**Product**
An air-powered precision gripper with two parallel jaws that also turns the gripped part over by 180 degrees.

**Who needs it and why**
- Builders of small assembly and inspection machines must grip, flip and set down parts without a second station.
- We sell through dealers, who reseal units themselves, so wear parts must be catalogue items.

**Performance**
- Jaw stroke 16 mm in total. Closing force 74 N a jaw at 0.5 MPa.
- Payload 0.9 kg, in any mounting attitude.
- Turning torque at least 1.75 N m at 0.5 MPa.
- Half a turn in 0.5 s with a load of 0.0001 kg m², and in 1.25 s with a compact 0.9 kg steel part.
- Each end angle adjustable by 2 degrees either way.
- Grip point up to 25 mm above the finger seats at 0.5 MPa, and 15 mm at 0.7 MPa.
- Grip repeatable within 0.02 mm. Part centre shifts by no more than 0.1 mm on turnover.

**Limits and surroundings**
- At most 105 x 85 x 200 mm, jaws closed, without air fittings. At most 2.2 kg.
- Air at 0.3 to 0.7 MPa, dry or lightly oiled, 5 to 60 °C.
- Hoses and switch leads must not move with the jaws.

**Must fit**
- Customer's bracket: two M6 screws 40 mm apart; two 5 mm dowels 50 mm apart, the first midway between the screws.
- Fingers: two M4 screws 9.5 mm apart and a 2.5 mm cross key on each jaw.
- Air fittings: M5 for turning, M6 for gripping.
- Customer's clamp-on cylinder switches, reading both ends of both motions.

**Business**
- 300 a year. A premium product: accuracy comes before cost.
- We are a machining shop. There is no money for moulds or casting tools, and one fitter assembles and sets each unit.

## Design

**What the load asks for**

Holding 0.9 kg is easy. Two jaws at 74 N with a friction of 0.25 hold 37 N against a weight of 9 N. Stopping the turn is harder. With steady acceleration, half a turn in 0.5 s ends at 12.6 rad/s, so 0.0001 kg m² arrives with 0.0079 J. A 0.9 kg steel cube has 49 mm sides and 0.00035 kg m². In 1.1 s it arrives with 0.0058 J, which leaves something for the fingers. I rate the stops at 0.0082 J of load energy.

The other hard case is a tall finger, which tries to tip its jaw and jam it.

**Turning drive below, grip cylinder inside the spindle**

Set behind the 56.5 mm deep body, a 74 mm deep turning drive would make the unit 130 mm deep, against 85 allowed. So the drive goes underneath, and the stack is 181 mm high.

The grip cylinder could stand still and push through a swivel in its rod. Its 344 N at 0.7 MPa (491 mm² x 0.7) would then pass through that swivel and return through the spindle bearings. I put the cylinder inside the spindle, where the thrust stays. The price is three rotary seals. Air crosses through two ring-shaped rooms between body and spindle, so all four ports stand still.

**Two racks on one pinion**

Two 24 mm pistons lie on opposite sides of a 14-tooth, module 1 pinion. At 0.5 MPa they give 2 x 452 mm² x 0.5 = 452 N at a 7 mm radius, or 3.17 N m. I allow 1.2 N m for seal drag, which leaves 1.97 N m. At 0.7 MPa the figure is 3.23 N m.

One 34 mm piston would give the same torque, but its whole tooth force would bear on the pinion's bearings. Two equal racks leave only a turning couple. Two 20 mm pistons on a 20-tooth pinion also match the torque, but the stroke grows from 22 to 31.4 mm. The seals must also start further from the pinion opening, so the base grows by twice the extra stroke, which takes the length over its end plates to about 113 mm. The limit is 105.

The pinion runs in its own two bearings and drives through an 8 mm tang with 1 mm of axial room each way. Tooth forces therefore do not bend the spindle.

**Stops that bypass the gears**

A hardened dog is pressed onto a rectangular tenon at the spindle's foot. Its arm meets two M5 studs 13 mm from the axis. The tang has 0.1 mm of play in the dog, but the studs stop the dog itself, so neither this play nor gear backlash reaches the end angle. One stud turn is 0.8 mm, or 3.5 degrees. The racks' seals leave room for 3 degrees of overtravel.

**Closing force and the way to the jaws**

Closing uses the rod side: (25² - 12²) x π/4 x 0.5 = 189 N, or 94 N a jaw before losses. A 20 mm bore with the same rod would give only 50 N.

A 45-degree wedge with a friction of 0.1 would pass on 82%, or 77 N, before any seal drag. I use two bell cranks on 4 mm pins. Both arms are 8.5 mm long and at right angles, so piston and jaw travel stay equal all along the stroke. Both inner ends share one level window in the rod, which keeps the jaws in step. The piston moves 8.2 mm; 0.2 mm of that takes up lever play.

**Jaws on crossed rollers**

With the grip point 25 mm above the seat, grip and lever forces act about 42 mm apart. A plain slide 25.5 mm long would need side forces of 1.65 times the grip at each end. At a friction of 0.1 that leaves about 71 N of the 94, before seal drag. So each jaw runs on two rows of four crossed rollers, between hardened rails. Two set screws behind the rear rail remove the play.

Roller cages creep. Every full opening pushes a crept cage back by its tab, and every full closing without a part does so by a pin in the jaw.

**Making the part turn about its own centre**

The head carries rails, levers and jaws as one unit. It slides 0.2 mm either way along two keys on the spindle's neck, moved by an M3 screw at each end. The fitter turns a gripped gauge pin against a dial, centres the head and tightens four long rail screws. The keys have 0.04 mm of play across the jaws.

The spindle runs in a 6808 at the collar and a 6903 at the foot, 83 mm apart. Selected shims remove its end play. A push goes into the collar seat, and a pull goes through the foot bearing into a retaining ring, so the unit also works head down.

**Metal for a machining shop**

At 300 a year without casting tools, the large pieces come from bar. Base and body are 6061-T6, hard anodised where seals run. Spindle and head are 7075-T6. Racks and rod are 420 stainless, hardened locally. Pinion, dog and jaws are case-hardened 16MnCr5, the levers are 42CrMo4 and the rails O1. The two magnet carriers are printed in PA12, and the cages are laser-cut from stainless sheet.

Bearings, O-rings, wear bands, bush, rollers, pins, retaining rings and screws are bought.

**Air and switches**

Each M5 port feeds a gallery along the base. Slots in the base lead to the front bore, and plugged passages in the end plates lead to the rear one, so both racks always push together. The M6 ports open and close the jaws.

A magnet in each rack passes 3.3 mm from the floor of a T-slot in the base. A ring magnet on the grip piston reads at any turning angle through aluminium walls. No cable is needed inside.

**Assembly and resealing**

The grip cartridge goes into the spindle from above, followed by the head. In the base, 3 mm pins hold both racks at mid stroke while the pinion goes in. The spindle is lowered into the body; foot bearing, shims and dog follow from below. Jaws, cages and rails come next, and four M4 screws then join base and body. Four screws release each end plate, but a rack's full-round ends cannot pass the pinion. To reseal the racks, the dealer therefore also takes off the body and draws the pinion. The spindle's seals need the dog pressed off.

**Check against the brief**

- Size: met, 94 x 76 x 181 mm over the studs, against 105 x 85 x 200; trimming them moves this by under 1 mm.
- Mass: estimated at 1.9 to 2.0 kg without check valves, against 2.2; open until their mass is added and a unit weighed with them.
- Jaw stroke and half turn: met, 8 mm a jaw and 180 degrees.
- End adjustment: met, 3 degrees against 2.
- Closing force: about 80 N a jaw expected; to be tested.
- Payload and attitude: met for grip and spindle retention while air is on; holding after an air failure rests on the check valves and stays open until they are tested.
- Torque: 1.97 N m with the drag allowance; drag to be tested.
- Turning times: not shown. The loads bring 0.0079 J and, in 1.25 s, 0.0045 J against my 0.0082, a rating that no sum backs yet. The head's own energy comes on top, so the blow on dog and studs must be worked out, then tested.
- Finger height: the most loaded roller takes up to an estimated 420 N with grip points 30 mm up at 0.5 MPa or 20 mm at 0.7; to be tested.
- Repeatability: to be tested. Centre shift: adjusted along the jaws, but across them it rests on the fits. The part may sit 0.05 mm off the axis, and the keys' play can take 0.02 of that; rails and jaws still need tolerances that keep within the rest. To be measured on each unit.
- Pressure and temperature: 0.70 N m remains at 0.3 MPa; smooth running to be tested at both temperature limits. NBR seals suit lightly oiled air; their life on dry air, with grease alone, is to be tested.
- Bracket: screws and dowels met, 40 and 50 mm apart; its clearance to base and open jaws to be checked on a drawing that the customer must still send.
- Fingers, fittings, still hoses and switch leads: met, with M4 holes 9.5 mm apart, a 2.5 mm key slot, M5 and M6 ports, and all ports and switch slots in base and body.
- Switches: slots and magnets are there for both motions; switching points to be tested. The customer must be asked for the switches' size, to see if they fit the slots.
- Catalogue wear parts: met for seals, bands, bearings and rollers.
- Cost: not costed. Shimming and centring take skilled time.

Some weak spots remain. The stops have no bumper, so inertia limits the speed before payload does. No spring holds the grip and no brake holds the turn if air fails. A part could then drop or swing onto someone, so three pilot-operated check valves come in the box, for the hoses right at the closing port and both turning ports. Each is opened by the pressure in the opposite port's hose, and has a hand vent on the gripper's side, to be used only with the part supported. Like the air fittings, they are not in the model. Trapped air gives way, so in mid turn a part may still swing on, and a hose that comes off between valve and port lets go at once. Both hazards stay open: the valves must screw straight into the ports, and the buyer must say how the swing is guarded, which we don't know yet. Air also stays trapped when the supply is off, and could throw out the rod guide once its retaining ring is removed. So before anyone takes the unit apart, the supply must be off and all three vents opened. Before release, a test must show how long the valves hold with the supply cut, both at a stud and in mid turn. The jaws close on the weaker side of the piston. The base stands 6.5 mm behind the mounting face, and open jaws swing 3.8 mm behind it as they turn, so the bracket must clear both.

design.py (build123d, millimetres) builds the pieces and their assembly, and ends with product, the parts list, where each made piece names the folder of its shop programs. Its other words: bodies: what moves as one, the first standing still; joins: how the copies of a body hold; joints: a tree, each at 0 in the pose drawn; flexible: thin and springy; stops: copies that meet at the end of a range; loops: pins that close a linkage; couples: gears, screws, belts and cables; order: each copy with the way it comes from, and how far; show: about six seconds of the product at work; stands: false if it is held, hung or bolted down; mounted: what a wall, door or bench holds; along: threaded on before the wire is fixed; yearly: how many are made in a year; spec: the ratings, loads, sizes and flows of such a product; drives: what moves each axis; tools: tool points with their payload; tolerances: datums, sizes and fits that matter, by piece. Part 1 of 2:

FILE: design.py
"""Pneumatic precision rotary gripper: 25 mm bore, 16 mm jaw stroke, 180 degree turnover."""

from math import acos, asin, cos, degrees, pi, radians, sin, tan

from build123d import *


# Ratings
TURN = 180
JAW_STROKE = 8  # each jaw
GRIP_BORE, ROD_D = 25, 12
RATED_MPA, PEAK_MPA = 0.5, 0.7
TURN_FRICTION = 1200  # N mm, of the rack and swivel seals
# The stops take 0.0082 J: 0.0001 kg m2 may turn over in 0.5 s, and the full payload as a steel cube in 1.1 s.
# The rollers take fingers that grip 30 over their seats at 0.5 MPa, and 20 at 0.7 MPa.

# Holes and edges
PITCH = {3: 0.5, 4: 0.7, 5: 0.8, 6: 1, 8: 1.25}
POINT = tan(radians(31))  # height of a 118 degree drill point over its radius
M4_CLEAR, M4_POCKET, M4_POCKET_DEPTH = 4.5, 7.8, 4.4
LEAD_IN, ROOT_RADIUS = 0.3, 0.762  # the radius is in the loaded corners of hardened pieces
RAMP = 1 / tan(radians(20))  # length of a seal's lead-in over its height
PRESS = 0.02  # a dowel's hole is reamed so much under size
AIRWAY, PLUG_BALL, PLUG_SEAT = 3, 3.2, (3.15, 5)  # a ball is pressed into a reamed seat
THICK_CORD, THICK_GLAND, THICK_GROOVE = 2, 1.7, 2.5  # O-ring cord, its height as squeezed, its groove's width
THIN_CORD, THIN_GLAND, THIN_GROOVE = 1.5, 1.25, 2
FACE_CORD, FACE_GLAND, FACE_GROOVE = 1, 0.75, 1.4
PISTON_GLAND, SWIVEL_GLAND = 1.8, 1.35  # rings that run on a bore are squeezed a tenth, for low drag

# Ball bearings: bore, outside, width
COLLAR_BEARING = (40, 52, 7)  # 6808
FOOT_BEARING = (17, 30, 7)  # 6903
PINION_BEARING = (12, 24, 6)  # 6901
TOE_BEARING = (8, 16, 5)  # 688
JOURNAL_OVER = 0.009  # the middle of k6 on the spindle, and of m5 on the pinion

# Base, from the middle of its underside
BASE_L, BASE_W, BASE_H, BASE_SLOPE = 81, 74, 40, 11
TRACK_Z, TRACK_W, TRACK_DEPTH = 16, 11, 7  # T-slots for the turn's end switches
TRACK_LIP, TRACK_INSIDE = 1.2, 14
BLOCK_L, STEPS, STEP_FIRST, STEP_RUN, STEP_DROP = 30, 4, 27.7, 2.25, 0.7  # ribbed port block
TICK_DEPTH, TICK_TOP = 0.25, 28.5
TURN_PORT_X, TURN_PORT_Z, TURN_PORT_MOUTH = 8.5, 31.7, 5.6  # M5 air ports, for fittings with a stud of 4 and a gasket
TURN_PORT_THREAD, TURN_PORT_DEPTHS = 6.2, (11.5, 7.5)  # left and right
RACK_BORE, RACK_Y = 24, 15.5
MOUTH_D, MOUTH_DEPTH, MOUTH_RAMP = 24.7, 2.6, 30  # wider than a fitted rack seal, which meets nothing but the ramp
GALLERY_D, GALLERY_A, GALLERY_B = 3.4, (-27, 29), (-21, 32.6)  # y, z of the clockwise and anticlockwise galleries
BYPASS_D, BYPASS_Z = 2, 32.7  # from the right port over gallery A to gallery B
FEED_SLOT, FEED_SLOT_OFF = (12, 1.5), 10.8  # from a gallery into each mouth of the front bore, under the face that seals
TIMING_D = 3  # two pins through the base and the racks hold them at mid stroke while the pinion goes in, its tang toward the pins
TOE_FLOOR, PINION_ROOM, PINION_SEAT = 1.4, 17, 32
TOE_HOLE = 12  # vents the pinion room, and lets a mandrel bear on the inner ring while the pinion is pressed in
WINDOW_RELIEF, WINDOW_RELIEF_L, WINDOW_RAMP = 0.5, 16, 30  # lets a rack seal pass the edges of the pinion room untouched
BASE_SCREWS = [(x, 0) for x in (-30.6, -22, 22, 30.6)]
BASE_DOWEL, BASE_DOWEL_SIZE = (22, 19), (4, 10)

# End plates, from the inner face at floor level
PLATE_T, PLATE_FOOT, PLATE_EDGE = 6.5, 1, 0.3
PLATE_SCREWS = [(-31.6, 5.7), (-14.3, 34.3), (14.3, 34.3), (31.6, 5.7)]
PLATE_THREAD, PLATE_DRILL = 11.5, 13.5
SPIGOT_D, SPIGOT_H = 24.6, 0.8  # two spigots locate a plate in the bores' mouths, and each has a ring's groove round it
GALLERY_POCKET = 5.5  # for the ring at each end of a gallery
PLUG_Y, PLUG_SINK = 35.5, 1.8  # the ball plugs of the cross passage
LINK_DIP, LINK_L = 11, 36  # the passage is drilled from both shoulders
LINK_TAP_Y, LINK_TAP = 13.5, 2.2  # its side holes, to the rear bore and to a gallery

# Racks and pinion
MODULE, TEETH, SHIFT, PRESSURE_ANGLE, BACKLASH = 1, 14, 0.3, 20, 0.08
RACK_L, RACK_D, RACK_FLAT_L, RACK_GAPS = 55, 23.6, 38.4, 11
RACK_SEAL_X, RACK_BAND_X = 21.5, 25.1
BAND_W, BAND_T, BAND_GROOVE = 2.5, 1.5, 2.6
CARRIER_SLOT, CARRIER_Y = 16, -5  # a plastic carrier keeps the switch magnet away from the rack's steel
CARRIER_L, CARRIER_D, CARRIER_H = 15.5, 23, 16
RACK_MAGNET, MAGNET_Y, TROUGH = (4, 6), -9.2, (4.2, 6.4)  # its poles lie along the stroke
RACK_HOLES, RACK_HOLE_D = [(x, -1) for x in (-13.5, 13.5)], 10  # lightening
PINION_FOOT, PINION_COLLAR = 1.6, (10.2, 1.6)
TANG_W, TANG_FROM, PINION_TOP, TANG_EDGE = 8, 38, 43, 0.4
COVER_D, COVER_T, COVER_BORE, COVER_SPIGOT = 37, 2.4, 21.2, 1.9

# Body, from the middle of its underside
BODY_W, BODY_FRONT, BODY_H, BODY_ROUND = 68, 26, 77, 79
BODY_BACK = 30.5  # the mounting face
COLLAR_D, COLLAR_TOP, COLLAR_FILLET, COLLAR_EDGE = 59, 106, 0.8, 0.5
FLAT_Y, FLAT_TOP = 23, 92
SWITCH_W, SWITCH_FLOOR, SWITCH_CORNER = 19.5, 18, 3.2  # channel for the two jaw switches
RIB_W, RIB_FROM = 5.5, 54
NUT_SLOT, NUT_SLOT_FOOT, NUT_SLOT_TOP = (9.5, 1.5), 24.5, 88  # undercuts both switch slots for the switches' nuts, which go in below the rib
EAR_Z, EAR_L, EAR_W = 26.8, 27, 5.6
MOUNT_X, MOUNT_Z, MOUNT_HOLE, MOUNT_POCKET, MOUNT_DEPTH = 20, 67.3, 6.6, 13.5, 7  # for ISO 4762 M6 screws on washers
MOUNT_DOWEL, MOUNT_DOWEL_PITCH = (5, 6), 50  # H7 holes in the mounting face for the bracket's ISO 8734 dowels
OPEN_PORT, CLOSE_PORT = (-18.5, 33.5), (18.5, 48)  # x, z of the M6 air ports
GRIP_PORT_MOUTH, GRIP_PORT_THREAD, GRIP_PORT_DRILL = 7, 8, 10
STUD_X, STUD_Z, STUD_L, STUD_THREAD = 13, 13, 35, 18.5
WEEP, WEEP_D = (12.3, 90.2), 3  # vents the room over the top swivel seal
SWIVEL_BORE, SWIVEL_FROM, SWIVEL_TO, SWIVEL_MOUTH = 31, 26, 87, 34
PORT_RELIEF, PORT_RELIEF_W = 0.5, 3.5  # lets the seals pass the cross holes
COLLAR_RELIEF = (48.5, 1.5)
DOG_ROOM, DOG_ROOM_H, REGISTER_H = 35, 16, 2.5
CLIP_GROOVE, CLIP_GROOVE_W, CLIP_T, CLIP_BORE = 31.4, 1.3, 1.2, 25.4  # DIN 472 for a 30 bore
BODY_THREAD, BODY_DRILL = 11, 13

# Spindle, from its shoulder on the collar bearing
NECK_L, NECK_W, NECK_H, NECK_GAP, NECK_BLANK = 38, 31, 14, 1, 49.5
SHOULDER_D, NECK_UNDERCUT = 43, 0.3
LUG_W, LUG_H, LUG_BORE, LUG_CORNER = 6.16, 2, 29, 1.8  # two keys guide the head, and the centring screws push on them
JOURNAL_L, LAND_D, WAIST_D, WAIST = 7.5, 30.85, 29.4, (-26, -60)
SWIVEL_SEALS = (-21, -65, -77.5)
AIR_GROOVE, LAND_END, SPINDLE_END = (26, 4), -79.5, -95
GUIDE_BORE, CYLINDER_FLOOR, CORE_D = 26, -49.5, 8
GUIDE_CLIP_Z, GUIDE_CLIP_GROOVE, GUIDE_CLIP_BORE = 2.5, 27.2, 21.6  # DIN 472 for a 26 bore
FEED_Z, FEED_D = -27.5, 2.5  # into the rod side of the cylinder
PIVOT_X, PIVOT_Z, PIVOT_PIN, PIVOT_HOLE = 8, 10, (4, 16), 4.02  # the pins are pushed into the head through the neck
KEEP_L, KEEP_PLAY = 6, 0.3  # an M5 set screw shuts each pin in
KNOCK_OUT = 2.5  # holes in the neck's back through which the pins are pushed out
NECK_THREAD, NECK_DRILL = 8.5, 10.3
TENON, TENON_OVER, TENON_CORNER, TENON_L, TENON_BLANK = (11, 14), 0.03, 2, 4.2, 16.4  # the dog is pressed onto its four flats
FOOT_THREAD, FOOT_DRILL = 11.5, 13.5

# Stop dog, from its underside
DOG_FOOT, DOG_H, DOG_HUB, DOG_REACH, DOG_ARM_W, DOG_ARM_H, DOG_FILLET = 39, 16, 20, 16.5, 8, 6, 2
DOG_SLOT, DOG_SLOT_DEPTH, DOG_SOCKET_DEPTH = 8.1, 5, 4
DOG_HOLE, DOG_POCKET, DOG_POCKET_DEPTH = 5.5, 9, 10  # for an M5 screw
SHIM = (17.1, 22)  # between dog and foot bearing; the pack is picked at assembly, 0 to 0.02 over its room, so that the spindle has no end play

# Grip cylinder
PISTON_STROKE = JAW_STROKE + 0.2  # makes up for the play at both heads of a lever
PISTON_D, PISTON_H, PISTON_SEAL_Z, PISTON_DISH = 24.8, 12.5, 3, (19, 0.6)
SPANNER_X, SPANNER_HOLE = 7, (2.5, 3.5)
RING_MAGNET, MAGNET_PLAY, KEEPER = (14, 23, 4), 0.15, (8.4, 24, 2)
ROD_STUD_L, ROD_NECK = 13.5, 6.2  # the neck is the thread's relief, and holds the ring that seals rod and piston
TONGUE_T, TONGUE_OVER, TONGUE_UNDER = 3, 4.5, 9  # from the middle of its window
ROD_WINDOW, ROD_WINDOW_CORNER = (8, 4.1), 0.9  # both levers' heads slide level in it, so centring the head doesn't change their ratio
BUSH, BUSH_OVER = (12, 18, 12), 0.04  # ISO 2795, sold s7 outside for an H7 seat; its bore is sized last, to H7, by the mandrel that presses it in
GUIDE_NOSE, GUIDE_SEAL_Z, GUIDE_PLAY = (21.6, 3), 7.5, 0.05
GUIDE_ROD_HOLE, GUIDE_END_PLAY = 12.2, 0.1  # air holds the guide against its retaining ring, so far off the shoulder
GUIDE_BOSS, GUIDE_BOSS_GAP = 17.5, 0.2  # the levers' hubs rest on it until their pins are in

# Levers, from the pivot
LEVER_ARM, LEVER_T, LEVER_HUB, LEVER_HEAD, LEVER_NECK, LEVER_ROOT, LEVER_FILLET = 8.5, 6, 8, 4, 2, 4.4, 1.3
LEVER_LEAD_IN, LAP_FROM, LAP_PLAY = 0.5, 4.2, 0.1

# Head, from its seat on the neck
HEAD_L, HEAD_W, HEAD_CORNER, HEAD_SKIRT, HEAD_FLOOR = 53, 41, 12, 4, 5.5
FLOAT = 0.2  # head, levers and jaws are centred together along the keys within this
CHEEK_D, CHEEK_W, CHEEK_H = 25.4, 13, 8  # four cheeks hang into the neck and carry the pivot pins
KEYWAY_W, KEYWAY_H, CROSS_SLOT, SLOT_CORNER = 6.2, 2.2, (3.6, 15), 1.6  # for keys and levers, and for the rod's tongue
WINDOW_W = 12.8  # for the jaws' lugs and the cages' tabs, which its ends stop
PIVOT_MOUTH = 4.7  # a drill's point leads the pivot pins in
CENTRING_Z, CENTRING_POCKET, CENTRING_L = 0.7, (6.5, 2), 6

# Rails and jaws, with crossed rollers between them
RAIL_IN, RAIL_OUT, RAIL_H, RAIL_LEAD_IN = 4.9, 16.5, 12, 0.5
RAIL_ROOM, PRELOAD_X, PRELOAD_L = 0.2, 10, 4  # two set screws behind the rear rail take up the rollers' play
RAIL_SCREW_X, RAIL_SCREW_Y, RAIL_POCKET_DEPTH = 13.3, 11.4, 4.7
JAW_L, JAW_W, JAW_H, JAW_GAP, JAW_LIFT = 25.5, 8.6, 15.2, 0.6, 0.3
JAW_KEY, JAW_HOLES, JAW_THREAD, JAW_DRILL = (2.5, 2), 9.5, 6, 7.4  # finger seat: cross key and two M4
JAW_LUG, JAW_SLOT, JAW_SLOT_TOP = (7.2, 3.2), 4.1, 1.2
RACE_Z, RACE_RELIEF = 5, (0.8, 0.3)
ROLLER_D, ROLLER_L, ROLLERS, ROLLER_PITCH, CAGE = 4, 3.8, 4, 5, (26.4, 0.38, 8.6)
CAGE_POCKET, CAGE_BEND = (4.15, 5.9), 0.4
TAB_W, TAB_DROP, TAB_REACH = 2.8, 1.6, 1.8  # each opening sets a crept cage back, by a tab between its jaw's lug and the end of the head's window
CAGE_STOP, CAGE_STOP_HOLE, CAGE_PLAY = (1.5, 8), 1.55, 0.2  # each full closing does so too, between a pin in its jaw and the other jaw's cage

# Sizes that follow from those above
PITCH_R = MODULE * TEETH / 2
TIP_R = PITCH_R + MODULE * (1 + SHIFT)
RACK_LINE = RACK_Y - PITCH_R - MODULE * SHIFT  # from the rack's axis to its pitch line
RACK_STROKE = PITCH_R * radians(TURN)
PLATE_X = BASE_L / 2
BORES = [(s * RACK_Y, TRACK_Z) for s in (-1, 1)]
PLUG_Z = BASE_H - BASE_SLOPE + BASE_W / 2 - PLUG_Y
PLUGS = [Plane((PLATE_T / 2, s * PLUG_Y, PLUG_Z), z_dir=(0, s * cos(radians(LINK_DIP)), sin(radians(LINK_DIP)))) for s in (-1, 1)]
REAR_TAP = (LINK_TAP_Y, PLUG_Z - (PLUG_Y - LINK_TAP_Y) * tan(radians(LINK_DIP)))
RISER = Plane((PLATE_T / 2, GALLERY_B[0], PLATE_FOOT), z_dir=(0, 0, -1))  # joins the right plate's passage to gallery B
FRONT_GALLERY, REAR_GALLERY = {1: GALLERY_A, -1: GALLERY_B}, {1: GALLERY_B, -1: GALLERY_A}  # what feeds each bore at the right and at the left end
FEED_SLOTS = {end: Vector(BORES[0]) + (Vector(gallery) - Vector(BORES[0])).normalized() * FEED_SLOT_OFF for end, gallery in FRONT_GALLERY.items()}
TOE_MOUTH_Z = TOE_FLOOR + TOE_BEARING[2] + (PINION_ROOM - TOE_BEARING[1]) / 2
MOUNT_DOWELS = [(0, BODY_BACK, MOUNT_Z - k * MOUNT_DOWEL_PITCH) for k in (0, 1)]
CLIP_Z = DOG_ROOM_H + FOOT_BEARING[2]
SHIM_T = BASE_H + DOG_ROOM_H - DOG_FOOT - DOG_H
AIR_GROOVE_Z = OPEN_PORT[1] - COLLAR_TOP
CORE_END = AIR_GROOVE_Z - AIRWAY / 2
GUIDE_FOOT = CYLINDER_FLOOR + PISTON_H + KEEPER[2] + PISTON_STROKE
GUIDE_RIM = GUIDE_CLIP_Z - GUIDE_FOOT
GUIDE_H = PIVOT_Z - LEVER_HUB / 2 - GUIDE_BOSS_GAP - GUIDE_FOOT
ROD_NECK_END = -KEEPER[2] - THIN_GROOVE
MAGNET_Z = PISTON_H - RING_MAGNET[2] - MAGNET_PLAY
ROD_WINDOW_Z = PIVOT_Z - PISTON_STROKE / 2 - (GUIDE_FOOT - PISTON_STROKE)
LEVER_SWING = degrees(asin(PISTON_STROKE / 2 / LEVER_ARM))
LEVER_REACH = LEVER_ARM * cos(radians(LEVER_SWING))
JAW_SLOT_X = PIVOT_X - PISTON_STROKE / 2 - JAW_GAP / 2
RACE_Y = (RAIL_IN + JAW_W / 2) / 2
RACE_HALF = ROLLER_D / 2 / cos(radians(45))  # from a roller's centre to the root of its vee
CAGE_X = (CAGE[0] + CAGE_PLAY) / 2
ROLLER_XS = [(k - (ROLLERS - 1) / 2) * ROLLER_PITCH for k in range(ROLLERS)]
CAGE_STOP_X = CAGE_X + ((ROLLERS - 1) * ROLLER_PITCH + ROLLER_D + CAGE_STOP[0]) / 2 + CAGE_PLAY - JAW_GAP / 2
NECK_SCREWS = [(x * RAIL_SCREW_X, y * RAIL_SCREW_Y) for x in (-1, 1) for y in (-1, 1)]
MIDDLE_SCREWS = [(0, y * RAIL_SCREW_Y) for y in (-1, 1)]
PRELOAD_SCREWS = [(s * PRELOAD_X, HEAD_W / 2, HEAD_FLOOR + RACE_Z) for s in (-1, 1)]

# Heights over the floor
SPINDLE_Z = BASE_H + COLLAR_TOP
HEAD_Z = SPINDLE_Z + NECK_H
RAIL_Z = HEAD_Z + HEAD_FLOOR
JAW_Z = RAIL_Z + JAW_LIFT
LEVER_Z = SPINDLE_Z + PIVOT_Z
PISTON_Z = SPINDLE_Z + CYLINDER_FLOOR
GUIDE_Z = SPINDLE_Z + GUIDE_FOOT
ROD_Z = PISTON_Z + PISTON_H + KEEPER[2]

LOW = (Align.CENTER, Align.CENTER, Align.MIN)
HIGH = (Align.CENTER, Align.CENTER, Align.MAX)
UP, DOWN, RIGHT, LEFT, FRONT, BACK = (0, 0, 1), (0, 0, -1), (1, 0, 0), (-1, 0, 0), (0, -1, 0), (0, 1, 0)


def on(normal, *points):
    """Places on a face, each with its z axis along the face's outward normal."""
    return [Plane(point, z_dir=normal).location for point in points]


def flat_hole(d, depth):
    Cylinder(d / 2, depth, align=HIGH, mode=Mode.SUBTRACT)


def drilled(d, depth):
    flat_hole(d, depth)
    with Locations((0, 0, -depth)):
        Cone(0, d / 2, d / 2 * POINT, align=HIGH, mode=Mode.SUBTRACT)


def countersunk(d, mouth):
    Cone(d / 2, mouth / 2, (mouth - d) / 2, align=HIGH, mode=Mode.SUBTRACT)


def tapped(d, thread, depth):
    drilled(d - PITCH[d], depth)
    flat_hole(d, thread)


def reamed(d, depth):
    """A blind dowel hole: the drill goes 1 deeper than the reamer."""
    drilled(round(d - 0.2, 1), depth + 1)
    flat_hole(d, depth)
    countersunk(d, d + 2 * LEAD_IN)


def half_section(points, plane=Plane.XZ):
    """The sketch of a turned piece from its (radius, height) corners."""
    with BuildSketch(plane) as sketch:
        with BuildLine():
            Polyline(*points, close=True)
        make_face()
    return sketch.sketch


def groove(r, root, z, width):
    """The four corners of a groove, from below."""
    return [(r, z - width / 2), (root, z - width / 2), (root, z + width / 2), (r, z + width / 2)]


def flared_slot(width, depth, edge):
    """The corners of a slot that rises from 0, with a chamfered mouth."""
    half = [(width / 2 + edge, 0), (width / 2, edge), (width / 2, depth)]
    return half + [(-x, z) for x, z in reversed(half)]


def base_outline(foot):
    """The section that the base and the end plates share, as (y, z) corners."""
    y, low, high = BASE_W / 2, TRACK_Z - TRACK_W / 2, TRACK_Z + TRACK_W / 2
    side = [(y, foot), (y, low), (y - TRACK_DEPTH, low), (y - TRACK_DEPTH, high), (y, high), (y, BASE_H - BASE_SLOPE), (y - BASE_SLOPE, BASE_H)]
    return side + [(-y, z) for y, z in reversed(side)]


def block_steps():
    """Top and foot of each 45 degree riser of the ribbed block, as (y, z) corners."""
    tops = [(-STEP_FIRST - k * STEP_RUN, BASE_H - k * STEP_DROP) for k in range(STEPS)]
    return [corner for y, z in tops for corner in ((y, z), (y - STEP_DROP, z - STEP_DROP))]


def make_base():
    front = -BASE_W / 2
    with BuildPart() as base:
        with BuildSketch(Plane.YZ):
            Polygon(*base_outline(0), align=None)
            with Locations(*[(s * (BASE_W - TRACK_DEPTH - TRACK_LIP) / 2, TRACK_Z) for s in (-1, 1)]):
                Rectangle(TRACK_DEPTH - TRACK_LIP, TRACK_INSIDE, mode=Mode.SUBTRACT)
        extrude(amount=BASE_L / 2, both=True)
        with BuildSketch(Plane.YZ):
            Polygon((front + BASE_SLOPE, BASE_H), *block_steps(), (front, BASE_H - STEPS * STEP_DROP), (front, BASE_H - BASE_SLOPE), align=None)
        extrude(amount=BLOCK_L / 2, both=True)

        # Rack bores and galleries
        with BuildSketch(Plane.YZ):
            with Locations(*BORES):
                Circle(RACK_BORE / 2)
            with Locations(GALLERY_A, GALLERY_B):
                Circle(GALLERY_D / 2)
        extrude(amount=BASE_L / 2, both=True, mode=Mode.SUBTRACT)
        flat, ramp = WINDOW_RELIEF_L / 2, WINDOW_RELIEF / tan(radians(WINDOW_RAMP))
        relief = [(flat + ramp, 0), (flat + ramp, RACK_BORE / 2), (flat, RACK_BORE / 2 + WINDOW_RELIEF)]
        for y in (-RACK_Y, RACK_Y):
            bore = Plane.XY.offset(TRACK_Z).shift_origin((0, y, TRACK_Z))
            revolve(half_section(relief + [(-x, r) for x, r in reversed(relief)], bore), Axis(bore.origin, RIGHT), mode=Mode.SUBTRACT)
        for end, normal in ((1, RIGHT), (-1, LEFT)):
            x = end * BASE_L / 2
            with Locations(*on(normal, *[(x, y, z) for y, z in BORES])):
                flat_hole(MOUTH_D, MOUTH_DEPTH)
                with Locations((0, 0, -MOUTH_DEPTH)):
                    Cone(RACK_BORE / 2, MOUTH_D / 2, (MOUTH_D - RACK_BORE) / 2 / tan(radians(MOUTH_RAMP)), align=HIGH, mode=Mode.SUBTRACT)
            with Locations(*on(normal, *[(x, y, z) for y, z in PLATE_SCREWS])):
                tapped(4, PLATE_THREAD, PLATE_DRILL)
            with BuildSketch(Plane.YZ.offset(x - end * MOUTH_DEPTH)), Locations(FEED_SLOTS[end]):
                Circle(FEED_SLOT[0] / 2)
            extrude(amount=end * FEED_SLOT[1], mode=Mode.SUBTRACT)

        # Ports and the centre tick
        for side, depth in zip((-1, 1), TURN_PORT_DEPTHS):
            with Locations(*on(FRONT, (side * TURN_PORT_X, front, TURN_PORT_Z))):
                flat_hole(5 - PITCH[5], depth)
                flat_hole(5, TURN_PORT_THREAD)
                countersunk(5, TURN_PORT_MOUTH)
        with Locations(*on(FRONT, (TURN_PORT_X, front, BYPASS_Z))):
            drilled(BYPASS_D, GALLERY_B[0] - front + 0.5)
        with BuildSketch(Plane.XY.offset(TRACK_Z)):
            Polygon((-TICK_DEPTH, front), (TICK_DEPTH, front), (0, front + TICK_DEPTH), align=None)
        extrude(amount=TICK_TOP - TRACK_Z, mode=Mode.SUBTRACT)

        # Pinion room with both bearing seats
        with Locations((0, 0, BASE_H)):
            flat_hole(PINION_BEARING[1], BASE_H - PINION_SEAT)
            countersunk(PINION_BEARING[1], PINION_BEARING[1] + 2 * LEAD_IN)
            flat_hole(PINION_ROOM, BASE_H - TOE_MOUTH_Z)
            flat_hole(TOE_BEARING[1], BASE_H - TOE_FLOOR)
            flat_hole(TOE_HOLE, BASE_H)
        with Locations((0, 0, TOE_MOUTH_Z)):
            countersunk(TOE_BEARING[1], PINION_ROOM)
        with Locations(*[(0, y, BASE_H) for y, _ in BORES]):
            flat_hole(TIMING_D, BASE_H - TRACK_Z)
        with Locations((*BASE_DOWEL, BASE_H)):
            reamed(BASE_DOWEL_SIZE[0] - PRESS, BASE_DOWEL_SIZE[1] / 2)
        with Locations(*on(DOWN, *BASE_SCREWS)):
            flat_hole(M4_CLEAR, BASE_H)
            flat_hole(M4_POCKET, M4_POCKET_DEPTH)
    return base.part


def plate_outline():
    """An end plate before its notches are cut."""
    with BuildSketch(Plane.YZ) as outline:
        Polygon(*[(y, z) for y, z in base_outline(PLATE_FOOT) if abs(z - TRACK_Z) > TRACK_W / 2], align=None)
    return outline.sketch


def end_plate(end):
    """Closes both rack bores at the right (1) or left (-1) end, and leads one gallery's air across to the rear bore."""
    spigot, ring = SPIGOT_D / 2, SPIGOT_D / 2 + FACE_GROOVE
    with BuildPart() as plate:
        extrude(plate_outline(), PLATE_T, dir=RIGHT)
        chamfer(plate.edges().filter_by(Axis.X, reverse=True), PLATE_EDGE)
        with BuildSketch(Plane.YZ), Locations(*[(s * BASE_W / 2, TRACK_Z) for s in (-1, 1)]):
            Rectangle(2 * TRACK_DEPTH, TRACK_W)
        extrude(amount=PLATE_T, mode=Mode.SUBTRACT)
        with Locations(*on(RIGHT, *[(PLATE_T, y, z) for y, z in PLATE_SCREWS])):
            flat_hole(M4_CLEAR, PLATE_T)
            flat_hole(M4_POCKET, M4_POCKET_DEPTH)

        # Spigots, and the seats of four rings
        with Locations(*on(LEFT, *[(0, y, z) for y, z in BORES])):
            flat_hole(2 * ring, FACE_GLAND)
            with Locations((0, 0, SPIGOT_H - LEAD_IN)):
                Cylinder(spigot, SPIGOT_H - LEAD_IN + FACE_GLAND, align=HIGH)
                Cone(spigot, spigot - LEAD_IN, LEAD_IN, align=LOW)
        with Locations(*on(LEFT, (0, *GALLERY_A), (0, *GALLERY_B))):
            flat_hole(GALLERY_POCKET, FACE_GLAND)

        # Cross passage
        with Locations(*[plug.offset(AIRWAY) for plug in PLUGS]):
            drilled(AIRWAY, AIRWAY + LINK_L)
            flat_hole(PLUG_SEAT[0], AIRWAY + PLUG_SEAT[1])
        with Locations(*on(LEFT, *[(-SPIGOT_H, y, z) for y, z in (REAR_GALLERY[end], REAR_TAP)])):
            drilled(LINK_TAP, SPIGOT_H + PLATE_T / 2)
        if end == 1:
            with Locations(RISER):
                drilled(AIRWAY, GALLERY_B[1] - PLATE_FOOT)
                flat_hole(*PLUG_SEAT)
        else:
            mirror(about=Plane.YZ, mode=Mode.REPLACE)
    return plate.part


def make_right_end_plate():
    return end_plate(1)


def make_left_end_plate():
    return end_plate(-1)


def rack_profile():
    """One half of the rack's outside, from the middle to the end, as (radius, x) corners."""
    r, end = RACK_D / 2, RACK_L / 2
    return [(r, 0), *groove(r, RACK_BORE / 2 - PISTON_GLAND, RACK_SEAL_X, THICK_GROOVE), *groove(r, RACK_BORE / 2 - BAND_T, RACK_BAND_X, BAND_GROOVE), (r, end - LEAD_IN), (r - LEAD_IN, end)]


def make_rack():
    half = [(x, r) for r, x in rack_profile()[1:]]
    slope, gap = tan(radians(PRESSURE_ANGLE)), (pi * MODULE + BACKLASH / 2) / 4
    with BuildPart() as rack:
        revolve(half_section([(-RACK_L / 2, 0), *[(-x, r) for x, r in reversed(half)], *half, (RACK_L / 2, 0)], Plane.XY), Axis.X)
        with BuildSketch():
            with Locations((0, RACK_LINE + MODULE)):
                Rectangle(RACK_FLAT_L, RACK_D, align=(Align.CENTER, Align.MIN))
            with Locations((0, RACK_LINE)), GridLocations(pi * MODULE, 0, RACK_GAPS, 1):
                Polygon(*[(s * (gap + h * slope), h) for s, h in ((-1, -1.25 * MODULE), (1, -1.25 * MODULE), (1, MODULE), (-1, MODULE))], align=None)
            with Locations((0, CARRIER_Y)):
                Rectangle(CARRIER_SLOT, RACK_D, align=(Align.CENTER, Align.MAX))
        extrude(amount=RACK_D, both=True, mode=Mode.SUBTRACT)
        with Locations(*RACK_HOLES):
            Hole(RACK_HOLE_D / 2)
        Hole(TIMING_D / 2)
    return rack.part


def make_magnet_carrier():
    """Drawn about the rack's axis."""
    with BuildPart() as carrier:
        with BuildSketch(Plane.YZ):
            Circle(CARRIER_D / 2)
            with Locations((CARRIER_Y, 0)):
                Rectangle(CARRIER_D, CARRIER_H, align=(Align.MAX, Align.CENTER), mode=Mode.INTERSECT)
        extrude(amount=CARRIER_L / 2, both=True)
        with BuildSketch(Plane.YZ):
            SlotCenterPoint((-CARRIER_D / 2, 0), (MAGNET_Y, 0), TROUGH[0])
        extrude(amount=TROUGH[1] / 2, both=True, mode=Mode.SUBTRACT)
    return carrier.part


def pinion_teeth():
    """The involute outline, with a tooth on +x."""
    alpha, root = radians(PRESSURE_ANGLE), TIP_R - 2.25 * MODULE
    base = PITCH_R * cos(alpha)
    at_base = (pi * MODULE / 2 + 2 * SHIFT * MODULE * tan(alpha) - BACKLASH / 2) / (2 * PITCH_R) + tan(alpha) - alpha
    flank = [(r, at_base - tan(acos(base / r)) + acos(base / r)) for r in (base + (TIP_R - base) * k / 4 for k in range(5))]
    with BuildSketch() as teeth:
        with BuildLine():
            for tooth in range(TEETH):
                middle, step = 2 * pi * tooth / TEETH, 2 * pi / TEETH
                at = lambda r, angle: (r * cos(middle + angle), r * sin(middle + angle))
                for side in (-1, 1):
                    Line(at(root, side * at_base), at(base, side * at_base))
                    Spline(*[at(r, side * angle) for r, angle in flank])
                ThreePointArc(at(TIP_R, -flank[-1][1]), at(TIP_R, 0), at(TIP_R, flank[-1][1]))
                ThreePointArc(at(root, at_base), at(root, step / 2), at(root, step - at_base))
        make_face()
    return teeth.sketch


def pinion_profile(stock=0):
    """The pinion shaft's outside from its foot, as (radius, height) corners, with stock on the journals."""
    toe, top = [(bearing[0] + JOURNAL_OVER) / 2 + stock for bearing in (TOE_BEARING, PINION_BEARING)]
    shoulder, seat, end = TOE_FLOOR + TOE_BEARING[2] - PINION_FOOT, PINION_SEAT - PINION_FOOT, PINION_TOP - PINION_FOOT
    collar, teeth = PINION_COLLAR[0] / 2, shoulder + PINION_COLLAR[1]
    return [(toe - LEAD_IN - stock, 0), (toe, LEAD_IN + stock), (toe, shoulder), (collar, shoulder), (collar, teeth), (TIP_R - 0.5, teeth), (TIP_R, teeth + 0.5), (TIP_R, seat),
            (top, seat), (top, end - 0.5 - stock), (top - 0.5 - stock, end)]


def make_pinion_shaft():
    outside = pinion_profile()
    with BuildPart() as pinion:
        revolve(half_section([(0, 0), *outside, (0, outside[-1][1])]), Axis.Z)
        extrude(pinion_teeth(), PINION_TOP, mode=Mode.INTERSECT)
        with BuildSketch(Plane.YZ):
            flat, foot, top = TANG_W / 2, TANG_FROM - PINION_FOOT, PINION_TOP - PINION_FOOT
            Polygon((flat, foot), (TIP_R, foot), (TIP_R, top), (flat - TANG_EDGE, top), (flat, top - TANG_EDGE), align=None)
            mirror(about=Plane.YZ)
        extrude(amount=TIP_R, both=True, mode=Mode.SUBTRACT)
    return pinion.part


def cover_profile():
    spigot, rim = PINION_BEARING[1] / 2 - 0.01, COVER_D / 2 - 0.015
    return [(spigot - LEAD_IN, -COVER_SPIGOT), (spigot, LEAD_IN - COVER_SPIGOT), (spigot, 0), (rim, 0), (rim, COVER_T - 0.5), (rim - 0.5, COVER_T)]


def make_pinion_cover():
    """Holds the pinion's upper bearing down and centres the body on the base."""
    with BuildPart() as cover:
        revolve(half_section([(COVER_BORE / 2, -COVER_SPIGOT), *cover_profile(), (COVER_BORE / 2, COVER_T)]), Axis.Z)
    return cover.part


def body_foot_profile():
    """The register and the dog's room, from the underside up."""
    return [(COVER_D / 2 + LEAD_IN, 0), (COVER_D / 2, LEAD_IN), (COVER_D / 2, REGISTER_H), (DOG_ROOM / 2, REGISTER_H), (DOG_ROOM / 2, DOG_ROOM_H),
            (FOOT_BEARING[1] / 2 + LEAD_IN, DOG_ROOM_H), (FOOT_BEARING[1] / 2, DOG_ROOM_H + LEAD_IN)]


def port_relief(r, z):
    """An undercut with ramps, from below, in which a seal passes a cross hole unharmed."""
    flat, ramp = PORT_RELIEF_W / 2, PORT_RELIEF_W / 2 + PORT_RELIEF * RAMP
    return [(r, z - ramp), (r + PORT_RELIEF, z - flat), (r + PORT_RELIEF, z + flat), (r, z + ramp)]


def body_bore_profile(reliefs=True):
    """The swivel bore and the collar bearing's seat, from the lower seat up."""
    r, mouth, seat, floor = SWIVEL_BORE / 2, SWIVEL_MOUTH / 2, COLLAR_BEARING[1] / 2, COLLAR_TOP - COLLAR_BEARING[2]
    ports = port_relief(r, OPEN_PORT[1]) + port_relief(r, CLOSE_PORT[1]) if reliefs else []
    return [(FOOT_BEARING[1] / 2, SWIVEL_FROM - 0.5), (r, SWIVEL_FROM), *ports, (r, SWIVEL_TO), (mouth, SWIVEL_TO + (mouth - r) * RAMP), (mouth, floor - COLLAR_RELIEF[1]),
            (COLLAR_RELIEF[0] / 2, floor - COLLAR_RELIEF[1]), (COLLAR_RELIEF[0] / 2, floor), (seat, floor), (seat, COLLAR_TOP - LEAD_IN), (seat + LEAD_IN, COLLAR_TOP)]


def make_body():
    front, collar = -BODY_FRONT, COLLAR_D / 2
    inside = [*body_foot_profile(), *groove(FOOT_BEARING[1] / 2, CLIP_GROOVE / 2, CLIP_Z + CLIP_GROOVE_W / 2 - (CLIP_GROOVE_W - CLIP_T), CLIP_GROOVE_W), *body_bore_profile()]
    outside = [(collar - COLLAR_EDGE, COLLAR_TOP), (collar, COLLAR_TOP - COLLAR_EDGE), (collar, BODY_H), (BODY_ROUND / 2, BODY_H), (BODY_ROUND / 2, 0)]
    with BuildPart() as body:
        with BuildSketch(Plane.XZ) as section:
            Polygon(*reversed(inside + outside), align=None)
            fillet(section.vertices().sort_by_distance((collar, BODY_H, 0))[0], COLLAR_FILLET)
        revolve(axis=Axis.Z)

        # Four faces, and the flat under the collar's ring
        with BuildSketch():
            Rectangle(2 * BODY_ROUND, 2 * BODY_ROUND)
            with Locations((0, front)):
                Rectangle(BODY_W, BODY_FRONT + BODY_BACK, align=(Align.CENTER, Align.MIN), mode=Mode.SUBTRACT)
        extrude(amount=FLAT_TOP, mode=Mode.SUBTRACT)
        with Locations((0, -FLAT_Y, BODY_H)):
            Box(BODY_W, collar, FLAT_TOP - BODY_H, align=(Align.CENTER, Align.MAX, Align.MIN), mode=Mode.SUBTRACT)

        # Switch channel: two slots beside a rib, and a cross slot for the leads
        slot = (SWITCH_W - RIB_W) / 2
        with BuildSketch(Plane.XZ.offset(SWITCH_FLOOR)):
            with Locations((0, EAR_Z)):
                SlotOverall(EAR_L, EAR_W)
                Rectangle(SWITCH_W, RIB_FROM - EAR_Z, align=(Align.CENTER, Align.MIN))
            with Locations(*[(s * (RIB_W + slot) / 2, EAR_Z) for s in (-1, 1)]):
                RectangleRounded(slot, FLAT_TOP - EAR_Z, SWITCH_CORNER, align=(Align.CENTER, Align.MIN))
        extrude(amount=collar, mode=Mode.SUBTRACT)
        with BuildSketch(Plane.XZ.offset(SWITCH_FLOOR)), Locations(*[(s * (RIB_W + slot) / 2, (NUT_SLOT_FOOT + NUT_SLOT_TOP) / 2) for s in (-1, 1)]):
            SlotOverall(NUT_SLOT_TOP - NUT_SLOT_FOOT, NUT_SLOT[0], rotation=90)
        extrude(amount=NUT_SLOT[1], mode=Mode.SUBTRACT)
        with Locations((0, -FLAT_Y, RIB_FROM)):
            Box(SWITCH_W, collar, BODY_H - RIB_FROM, align=(Align.CENTER, Align.MAX, Align.MIN), mode=Mode.SUBTRACT)

        # Mounting holes, ports, stop studs and the weep hole over the top seal
        with Locations(*on(FRONT, (-MOUNT_X, front, MOUNT_Z), (MOUNT_X, front, MOUNT_Z))):
            flat_hole(MOUNT_HOLE, BODY_FRONT + BODY_BACK)
            flat_hole(MOUNT_POCKET, MOUNT_DEPTH)
            countersunk(MOUNT_POCKET, MOUNT_POCKET + LEAD_IN)
        with Locations(*on(BACK, *MOUNT_DOWELS)):
            reamed(*MOUNT_DOWEL)
        for (x, z), normal in ((OPEN_PORT, LEFT), (CLOSE_PORT, RIGHT)):
            with Locations(*on(FRONT, (x, front, z))):
                tapped(6, GRIP_PORT_THREAD, GRIP_PORT_DRILL)
                countersunk(6, GRIP_PORT_MOUTH)
                drilled(AIRWAY, BODY_FRONT + 1)
            with Locations(*on(normal, (normal[0] * BODY_W / 2, 0, z))):
                flat_hole(AIRWAY, BODY_W / 2)
                flat_hole(*PLUG_SEAT)
        with Locations(*on(FRONT, (-STUD_X, front, STUD_Z), (STUD_X, front, STUD_Z))):
            flat_hole(5, BODY_FRONT - DOG_ARM_W / 2)
        with Locations(*on(FRONT, (WEEP[0], -FLAT_Y, WEEP[1]))):
            flat_hole(WEEP_D, FLAT_Y)
        with Locations(*on(DOWN, *BASE_SCREWS)):
            tapped(4, BODY_THREAD, BODY_DRILL)
        with Locations(*on(DOWN, BASE_DOWEL)):
            reamed(BASE_DOWEL_SIZE[0] + 0.03, BASE_DOWEL_SIZE[1] / 2 + 1)
    return body.part


def spindle_shank_profile(grooves=True):
    """The spindle's outside from its foot up to the neck, as (radius, height) corners."""
    foot, land, waist, journal = FOOT_BEARING[0] / 2, LAND_D / 2, WAIST_D / 2, (COLLAR_BEARING[0] + JOURNAL_OVER) / 2
    top, middle, low = [groove(land, SWIVEL_BORE / 2 - SWIVEL_GLAND, z, THIN_GROOVE) for z in SWIVEL_SEALS]
    ramp = (land - waist) * RAMP
    sealed = [*low, *groove(land, AIR_GROOVE[0] / 2, AIR_GROOVE_Z, AIR_GROOVE[1]), *middle] if grooves else []
    tenon = [(TENON_BLANK / 2, SPINDLE_END), (TENON_BLANK / 2, SPINDLE_END + TENON_L), (foot, SPINDLE_END + TENON_L + LEAD_IN)]
    return [*tenon, (foot, LAND_END), (land - LEAD_IN, LAND_END), (land, LAND_END + LEAD_IN), *sealed,
            (land, WAIST[1] - ramp), (waist, WAIST[1]), (waist, WAIST[0]), (land, WAIST[0] + ramp), *(top if grooves else []),
            (land, -JOURNAL_L), (journal - 0.5, -JOURNAL_L), (journal, 0.5 - JOURNAL_L), (journal, 0), (SHOULDER_D / 2, 0), (SHOULDER_D / 2, NECK_GAP), (NECK_BLANK / 2, NECK_GAP)]


def spindle_bore_profile(reliefs=True):
    """The cylinder and the rod guide's seat, from the top down."""
    bore, seat = GRIP_BORE / 2, GUIDE_BORE / 2
    feed = port_relief(bore, FEED_Z)[::-1] if reliefs else []
    return [(LUG_BORE / 2, NECK_H + LUG_H), (LUG_BORE / 2, NECK_H), (seat + 0.5, NECK_H), (seat, NECK_H - 0.5), (seat, 0), (bore + 0.2, 0), (bore, -0.2 * RAMP), *feed, (bore, CYLINDER_FLOOR)]


def tenon_outline(over=0):
    with BuildSketch() as outline:
        RectangleRounded(TENON[0] + over, TENON[1] + over, TENON_CORNER + over / 2)
    return outline.sketch


def key_outline():
    with BuildSketch() as outline:
        RectangleRounded(NECK_L, LUG_W, LUG_CORNER)
    return outline.sketch


def make_spindle():
    """The grip cylinder: it turns in the body, and its rectangular neck carries the head."""
    core = [(CORE_D / 2, CYLINDER_FLOOR), (CORE_D / 2, CORE_END), (0, CORE_END - CORE_D / 2 * POINT)]
    with BuildPart() as spindle:
        revolve(half_section([(0, SPINDLE_END + TENON_L), *spindle_shank_profile()[1:], (NECK_BLANK / 2, NECK_H), (0, NECK_H)]), Axis.Z)
        with BuildSketch(Plane.XY.offset(-NECK_UNDERCUT)):
            Rectangle(2 * NECK_BLANK, 2 * NECK_BLANK)
            Rectangle(NECK_L, NECK_W, mode=Mode.SUBTRACT)
        extrude(amount=NECK_BLANK, mode=Mode.SUBTRACT)
        extrude(Plane.XY.offset(NECK_H) * key_outline(), LUG_H)
        chamfer(spindle.edges().group_by(Axis.Z)[-1], LEAD_IN)
        extrude(Plane.XY.offset(SPINDLE_END) * tenon_outline(TENON_OVER), TENON_L)
        chamfer(spindle.edges().group_by(Axis.Z)[0], LEAD_IN)

        # Cylinder, retaining ring's groove and air holes
        revolve(half_section([(0, NECK_H + LUG_H), *spindle_bore_profile(), *core]), Axis.Z, mode=Mode.SUBTRACT)
        with Locations((0, 0, GUIDE_CLIP_Z + CLIP_T)):
            flat_hole(GUIDE_CLIP_GROOVE, CLIP_GROOVE_W)
        for z, d in ((FEED_Z, FEED_D), (AIR_GROOVE_Z, AIRWAY)):
            with Locations(*on(FRONT, (0, -LAND_D / 2, z))):
                flat_hole(d, LAND_D / 2)

        # Threads, and the holes for the pivot pins
        with Locations(*[(x, y, NECK_H) for x, y in NECK_SCREWS]):
            tapped(4, NECK_THREAD, NECK_DRILL)
        with Locations(*on(FRONT, *[(s * PIVOT_X, -NECK_W / 2, PIVOT_Z) for s in (-1, 1)])):
            flat_hole(5, NECK_W / 2)
            flat_hole(KNOCK_OUT, NECK_W)
        with Locations(*on(DOWN, (0, 0, SPINDLE_END))):
            tapped(5, FOOT_THREAD, FOOT_DRILL)
    return spindle.part


def dog_outline():
    with BuildSketch() as outline:
        Rectangle(2 * DOG_REACH, DOG_ARM_W, align=(Align.MIN, Align.CENTER))
        Circle(DOG_REACH, mode=Mode.INTERSECT)
        Circle(DOG_HUB / 2)
        fillet(outline.vertices().filter_by_position(Axis.X, 0, DOG_HUB / 2), DOG_FILLET)
    return outline.sketch


def make_stop_dog():
    """Takes the pinion's tang, is pressed onto the spindle's tenon and meets the two studs."""
    with BuildPart() as dog:
        Cylinder(DOG_HUB / 2, DOG_H - DOG_ARM_H, align=LOW)
        extrude(Plane.XY.offset(DOG_H) * dog_outline(), -DOG_ARM_H)
        extrude(Plane.XY.offset(DOG_H) * tenon_outline(), -DOG_SOCKET_DEPTH, mode=Mode.SUBTRACT)
        chamfer(dog.faces().sort_by(Axis.Z)[-1].inner_wires()[0].edges(), LEAD_IN)
        extrude(half_section(flared_slot(DOG_SLOT, DOG_SLOT_DEPTH, TANG_EDGE), Plane.YZ), DOG_HUB, both=True, mode=Mode.SUBTRACT)
        with Locations(*on(DOWN, (0, 0, 0))):
            flat_hole(DOG_HOLE, DOG_H)
            flat_hole(DOG_POCKET, DOG_POCKET_DEPTH)
    return dog.part


def piston_profile(grooves=True):
    r, hub, step = PISTON_D / 2, RING_MAGNET[0] / 2 - 0.05, MAGNET_Z
    seal = groove(r, GRIP_BORE / 2 - PISTON_GLAND, PISTON_SEAL_Z, THICK_GROOVE) if grooves else []
    return [(r - 0.5, 0), (r, 0.5), *seal, (r, step - LEAD_IN), (r - LEAD_IN, step), (hub, step), (hub, PISTON_H - LEAD_IN), (hub - LEAD_IN, PISTON_H)]


def piston_gland_profile():
    """The pocket over the thread, in which the ring on the rod's neck seals."""
    r = ROD_NECK / 2 + THIN_GLAND
    return [(r + 0.15, PISTON_H), (r, PISTON_H - 0.15 * RAMP), (r, PISTON_H - THIN_GROOVE)]


def make_grip_piston():
    dish = [(0, PISTON_DISH[1]), (PISTON_DISH[0] / 2, PISTON_DISH[1]), (PISTON_DISH[0] / 2, 0)]
    with BuildPart() as piston:
        revolve(half_section([*dish, *piston_profile(), *piston_gland_profile(), (0, PISTON_H - THIN_GROOVE)]), Axis.Z)
        with Locations((0, 0, PISTON_H)):
            flat_hole(8, PISTON_H)
        with Locations(*on(DOWN, (-SPANNER_X, 0, 0), (SPANNER_X, 0, 0))):
            drilled(*SPANNER_HOLE)
    return piston.part


def rod_profile(stock=0, relief=True):
    """The piston rod's outside from its threaded end, with stock on the sealing diameter."""
    r, top = (ROD_D - 0.03) / 2, ROD_WINDOW_Z + TONGUE_OVER
    neck = groove(4, ROD_NECK / 2, ROD_NECK_END + THIN_GROOVE / 2, THIN_GROOVE) if relief else []
    return [(3.2, -ROD_STUD_L), (4, 0.8 - ROD_STUD_L), *neck, (4, 0), (r - 0.4, 0), (r + stock, (0.4 + stock) * RAMP), (r + stock, top - 0.5 - stock), (r - 0.5, top)]


def rod_window():
    with BuildSketch(Plane.YZ) as window, Locations((0, ROD_WINDOW_Z)):
        RectangleRounded(*ROD_WINDOW, ROD_WINDOW_CORNER)
    return window.sketch


def make_piston_rod():
    with BuildPart() as rod:
        revolve(half_section([(0, -ROD_STUD_L), *rod_profile(), (0, ROD_WINDOW_Z + TONGUE_OVER)]), Axis.Z)
        with BuildSketch(Plane.XZ), Locations(*[(s * (TONGUE_T + ROD_D) / 2, ROD_WINDOW_Z - TONGUE_UNDER) for s in (-1, 1)]):
            RectangleRounded(ROD_D, 2 * ROD_D, ROOT_RADIUS, align=(Align.CENTER, Align.MIN))
        extrude(amount=ROD_D, both=True, mode=Mode.SUBTRACT)
        extrude(rod_window(), TONGUE_T, both=True, mode=Mode.SUBTRACT)
    return rod.part


def guide_profile(grooves=True):
    nose, r, head = GUIDE_NOSE[0] / 2, (GRIP_BORE - GUIDE_PLAY) / 2, (GUIDE_BORE - GUIDE_PLAY) / 2
    seal = groove(r, GRIP_BORE / 2 - THICK_GLAND, GUIDE_SEAL_Z, THICK_GROOVE) if grooves else []
    flange, boss = GUIDE_END_PLAY - GUIDE_FOOT, GUIDE_BOSS / 2
    return [(nose, 0), (nose, GUIDE_NOSE[1]), (r - 0.5, GUIDE_NOSE[1]), (r, GUIDE_NOSE[1] + 0.5), *seal, (r, flange), (head, flange), (head, GUIDE_RIM),
            (boss, GUIDE_RIM), (boss, GUIDE_H - LEAD_IN), (boss - LEAD_IN, GUIDE_H)]


def guide_bore_profile():
    """The bush's seat and the rod seal's pocket, from the nose up."""
    seat, pocket, top = BUSH[1] / 2, ROD_D / 2 + THICK_GLAND, BUSH[2] + THICK_GROOVE
    return [(seat + LEAD_IN, 0), (seat, LEAD_IN), (seat, BUSH[2]), (pocket, BUSH[2]), (pocket, top), (GUIDE_ROD_HOLE / 2, top), (GUIDE_ROD_HOLE / 2, GUIDE_H)]


def make_rod_guide():
    with BuildPart() as guide:
        revolve(half_section([*guide_profile(), *reversed(guide_bore_profile())]), Axis.Z)
    return guide.part


def lever_outline():
    """A bell crank with two equal arms: one points along -x into the rod's window, the other along +y into the jaw."""
    hub, neck = LEVER_HUB / 2, LEVER_ARM - LEVER_HEAD / 2
    half = [(LEVER_ROOT / 2, 0), (LEVER_ROOT / 2, hub - 1), (LEVER_NECK / 2, neck), (LEVER_NECK / 2, LEVER_ARM)]
    with BuildSketch() as outline:
        Circle(hub)
        with PolarLocations(0, 2, angular_range=180):
            Polygon(*half, *[(-x, y) for x, y in reversed(half)], align=None)
        with Locations((0, LEVER_ARM), (-LEVER_ARM, 0)):
            Circle(LEVER_HEAD / 2)
        offset(amount=LEVER_FILLET)
        offset(amount=-LEVER_FILLET)
    return outline.sketch


def make_lever():
    with BuildPart() as lever:
        extrude(lever_outline(), LEVER_T / 2, both=True)
        with BuildSketch(Plane.XZ), Locations((-LAP_FROM, -LAP_PLAY / 2)):  # the two levers lap in the rod's window
            RectangleRounded(LEVER_ARM, LEVER_T, ROOT_RADIUS, align=(Align.MAX, Align.MIN))
        extrude(amount=LEVER_HUB, both=True, mode=Mode.SUBTRACT)
        Hole(PIVOT_HOLE / 2)
        with Locations(*on(UP, (0, 0, LEVER_T / 2)), *on(DOWN, (0, 0, -LEVER_T / 2))):
            countersunk(PIVOT_HOLE, PIVOT_HOLE + 2 * LEVER_LEAD_IN)
    return lever.part


def head_outline():
    with BuildSketch() as outline:
        Rectangle(HEAD_L, HEAD_W)
        chamfer(outline.vertices(), HEAD_CORNER)
    return outline.sketch


def cheek_outline():
    with BuildSketch() as outline:
        Circle(CHEEK_D / 2)
        Rectangle(CHEEK_D, CHEEK_W, mode=Mode.INTERSECT)
    return outline.sketch

def head_slot(length, width):
    with BuildSketch() as outline:
        RectangleRounded(length, width, SLOT_CORNER)
    return outline.sketch


def make_head():
    with BuildPart() as head:
        extrude(Plane.XY.offset(-HEAD_SKIRT) * head_outline(), HEAD_SKIRT + HEAD_FLOOR + RAIL_H)
        Box(NECK_L + 2 * FLOAT, HEAD_W, HEAD_SKIRT, align=HIGH, mode=Mode.SUBTRACT)
        extrude(cheek_outline(), -CHEEK_H)
        with Locations((0, RAIL_ROOM / 2, HEAD_FLOOR)):
            Box(HEAD_L, 2 * RAIL_OUT + RAIL_ROOM, RAIL_H, align=LOW, mode=Mode.SUBTRACT)
        for slot in ((NECK_L + 2 * FLOAT, KEYWAY_W), CROSS_SLOT):
            extrude(head_slot(*slot), CHEEK_H, both=True, mode=Mode.SUBTRACT)
        extrude(Plane.XY.offset(KEYWAY_H) * head_slot(NECK_L + 2 * FLOAT, WINDOW_W), HEAD_FLOOR, mode=Mode.SUBTRACT)
        with Locations(*on(FRONT, *[(s * PIVOT_X, -CHEEK_W / 2, PIVOT_Z - NECK_H) for s in (-1, 1)])):
            flat_hole(PIVOT_HOLE, CHEEK_W)
            Cone(0, PIVOT_MOUTH / 2, PIVOT_MOUTH / 2 * POINT, align=HIGH, mode=Mode.SUBTRACT)
        with Locations(*on(BACK, *PRELOAD_SCREWS)):
            flat_hole(3, HEAD_W / 2 - RAIL_OUT)
        for places, d in ((NECK_SCREWS, M4_CLEAR), (MIDDLE_SCREWS, 4)):
            with Locations(*[(x, y, HEAD_FLOOR) for x, y in places]):
                flat_hole(d, HEAD_FLOOR)
        for normal in (RIGHT, LEFT):  # centring screws
            with Locations(*on(normal, (normal[0] * HEAD_L / 2, 0, CENTRING_Z))):
                flat_hole(3, HEAD_L / 2)
                flat_hole(*CENTRING_POCKET)
    return head.part


def race_section(side, z):
    """A vee raceway with its grinding relief, as a sketch across x; side is the signs in y of its place and of the way its root points."""
    with BuildSketch(Plane.YZ) as race:
        with Locations((RACE_Y * side[0], z)):
            Rectangle(ROLLER_D, ROLLER_D, rotation=45)
            with Locations((side[1] * (RACE_HALF + RACE_RELIEF[1]) / 2, 0)):
                Rectangle(RACE_HALF + RACE_RELIEF[1], RACE_RELIEF[0])
    return race.sketch


def rail_outline(stock=0):
    with BuildSketch() as outline:
        add(head_outline())
        with Locations((0, RAIL_IN)):
            Rectangle(HEAD_L, RAIL_OUT + stock - RAIL_IN, align=(Align.CENTER, Align.MIN), mode=Mode.INTERSECT)
        chamfer(outline.vertices().group_by(Axis.Y)[0], RAIL_LEAD_IN)
    return outline.sketch


def make_rail():
    with BuildPart() as rail:
        extrude(rail_outline(), RAIL_H)
        extrude(race_section((1, 1), RACE_Z), HEAD_L / 2, both=True, mode=Mode.SUBTRACT)
        with Locations((0, RAIL_SCREW_Y, RAIL_H)), GridLocations(RAIL_SCREW_X, 0, 3, 1):
            flat_hole(M4_CLEAR, RAIL_H)
            flat_hole(M4_POCKET, RAIL_POCKET_DEPTH)
    return rail.part


def make_jaw():
    start = (Align.MIN, Align.CENTER, Align.MIN)
    with BuildPart() as jaw:
        Box(JAW_L, JAW_W, JAW_H, align=start)
        with Locations((0, 0, -JAW_LUG[1])):
            Box(JAW_LUG[0], JAW_W, JAW_LUG[1], align=start)
        with BuildSketch(Plane.XZ), Locations((JAW_SLOT_X, JAW_SLOT_TOP)):
            RectangleRounded(JAW_SLOT, JAW_H, ROOT_RADIUS, align=(Align.CENTER, Align.MAX))
            with Locations((0, -JAW_SLOT_TOP - JAW_LUG[1])):
                Polygon(*flared_slot(JAW_SLOT, JAW_LUG[1], LEAD_IN), align=None)
        extrude(amount=JAW_W, both=True, mode=Mode.SUBTRACT)
        for side in (-1, 1):
            extrude(race_section((side, -side), RACE_Z - JAW_LIFT), JAW_L, both=True, mode=Mode.SUBTRACT)
        with Locations(*on(BACK, (CAGE_STOP_X, JAW_W / 2, RACE_Z - JAW_LIFT))):
            flat_hole(CAGE_STOP_HOLE, JAW_W)
        with Locations((JAW_L / 2, 0, JAW_H)):
            Box(JAW_KEY[0], JAW_W, JAW_KEY[1], align=HIGH, mode=Mode.SUBTRACT)
            with GridLocations(JAW_HOLES, 0, 2, 1):
                tapped(4, JAW_THREAD, JAW_DRILL)
    return jaw.part


def cage_pockets():
    with BuildSketch() as pockets, Locations(*[(x, 0) for x in ROLLER_XS]):
        SlotOverall(CAGE_POCKET[1], CAGE_POCKET[0], rotation=90)
    return pockets.sketch


def make_roller_cage():
    """Spaces one row of rollers; its tab is bent toward -y, under the jaw."""
    side, edge = CAGE[1] / 2, -CAGE[2] / 2
    foot, tip = edge - TAB_DROP, side - TAB_REACH
    with BuildPart() as cage:
        Box(*CAGE)
        extrude(Plane.XZ * cage_pockets(), CAGE[1], both=True, mode=Mode.SUBTRACT)
        with BuildSketch(Plane.YZ) as tab:
            Polygon((side, edge), (-side, edge), (-side, foot + CAGE[1]), (tip, foot + CAGE[1]), (tip, foot), (side, foot), align=None)
            fillet(tab.vertices().sort_by_distance((-side, foot + CAGE[1], 0))[0], CAGE_BEND)
            fillet(tab.vertices().sort_by_distance((side, foot, 0))[0], CAGE_BEND + CAGE[1])
        extrude(amount=TAB_W / 2, both=True)
    return cage.part


# Bought parts


def make_ring(bore, outside, width):
    with BuildPart() as ring:
        Cylinder(outside / 2, width, align=LOW)
        Hole(bore / 2)
    return ring.part


def make_inner_ring(bore, outside, width):
    r, land = bore / 2, bore / 2 + 0.14 * (outside - bore)
    with BuildPart() as ring:
        revolve(half_section([(r + 0.3, 0), (land, 0), (land, width), (r + 0.3, width), (r, width - 0.3), (r, 0.3)]), Axis.Z)
    return ring.part


def make_outer_ring(bore, outside, width):
    """The outer ring with its two shields, each rolled into it along a groove."""
    r, land, shield = outside / 2, outside / 2 - 0.16 * (outside - bore), bore / 2 + 0.14 * (outside - bore) + 0.2
    face = [(shield, 0.4), (land - 0.4, 0.4), (land - 0.4, 0.9), (land, 0.9), (land, 0), (r - 0.3, 0), (r, 0.3)]
    with BuildPart() as ring:
        revolve(half_section(face + [(x, width - z) for x, z in reversed(face)]), Axis.Z)
    return ring.part


def make_o_ring(bore, cord):
    with BuildPart() as ring:
        Torus((bore + cord) / 2, cord / 2)
    return ring.part


def hex_socket(across, depth, level):
    with BuildSketch(Plane.XY.offset(level)) as socket:
        RegularPolygon(across / 2, 6, major_radius=False)
    extrude(socket.sketch, -depth, mode=Mode.SUBTRACT)


def make_cap_screw(d, length):
    """ISO 4762."""
    r, tip = d / 2, 0.12 * d
    head, key = {3: (2.75, 2.5), 4: (3.5, 3), 5: (4.25, 4)}[d]
    with BuildPart() as screw:
        revolve(half_section([(0, -length), (r - tip, -length), (r, tip - length), (r, 0), (head, 0), (head, 0.9 * d), (0.9 * head, d), (0, d)]), Axis.Z)
        hex_socket(key, 0.55 * d, d)
    return screw.part


def make_set_screw(d, length):
    """ISO 4026."""
    r, tip, edge = d / 2, 0.12 * d, 0.08 * d
    with BuildPart() as screw:
        revolve(half_section([(0, -length), (r - tip, -length), (r, tip - length), (r, -edge), (r - edge, 0), (0, 0)]), Axis.Z)
        hex_socket(r, 0.6 * d, 0)
    return screw.part


def make_lock_nut():
    """ISO 4032 M5."""
    with BuildPart() as nut:
        with BuildSketch():
            RegularPolygon(4, 6, major_radius=False)
        extrude(amount=4.7)
        revolve(half_section([(2.5, 0), (4, 0), (4.7, 0.5), (4.7, 4.2), (4, 4.7), (2.5, 4.7)]), Axis.Z, mode=Mode.INTERSECT)
    return nut.part
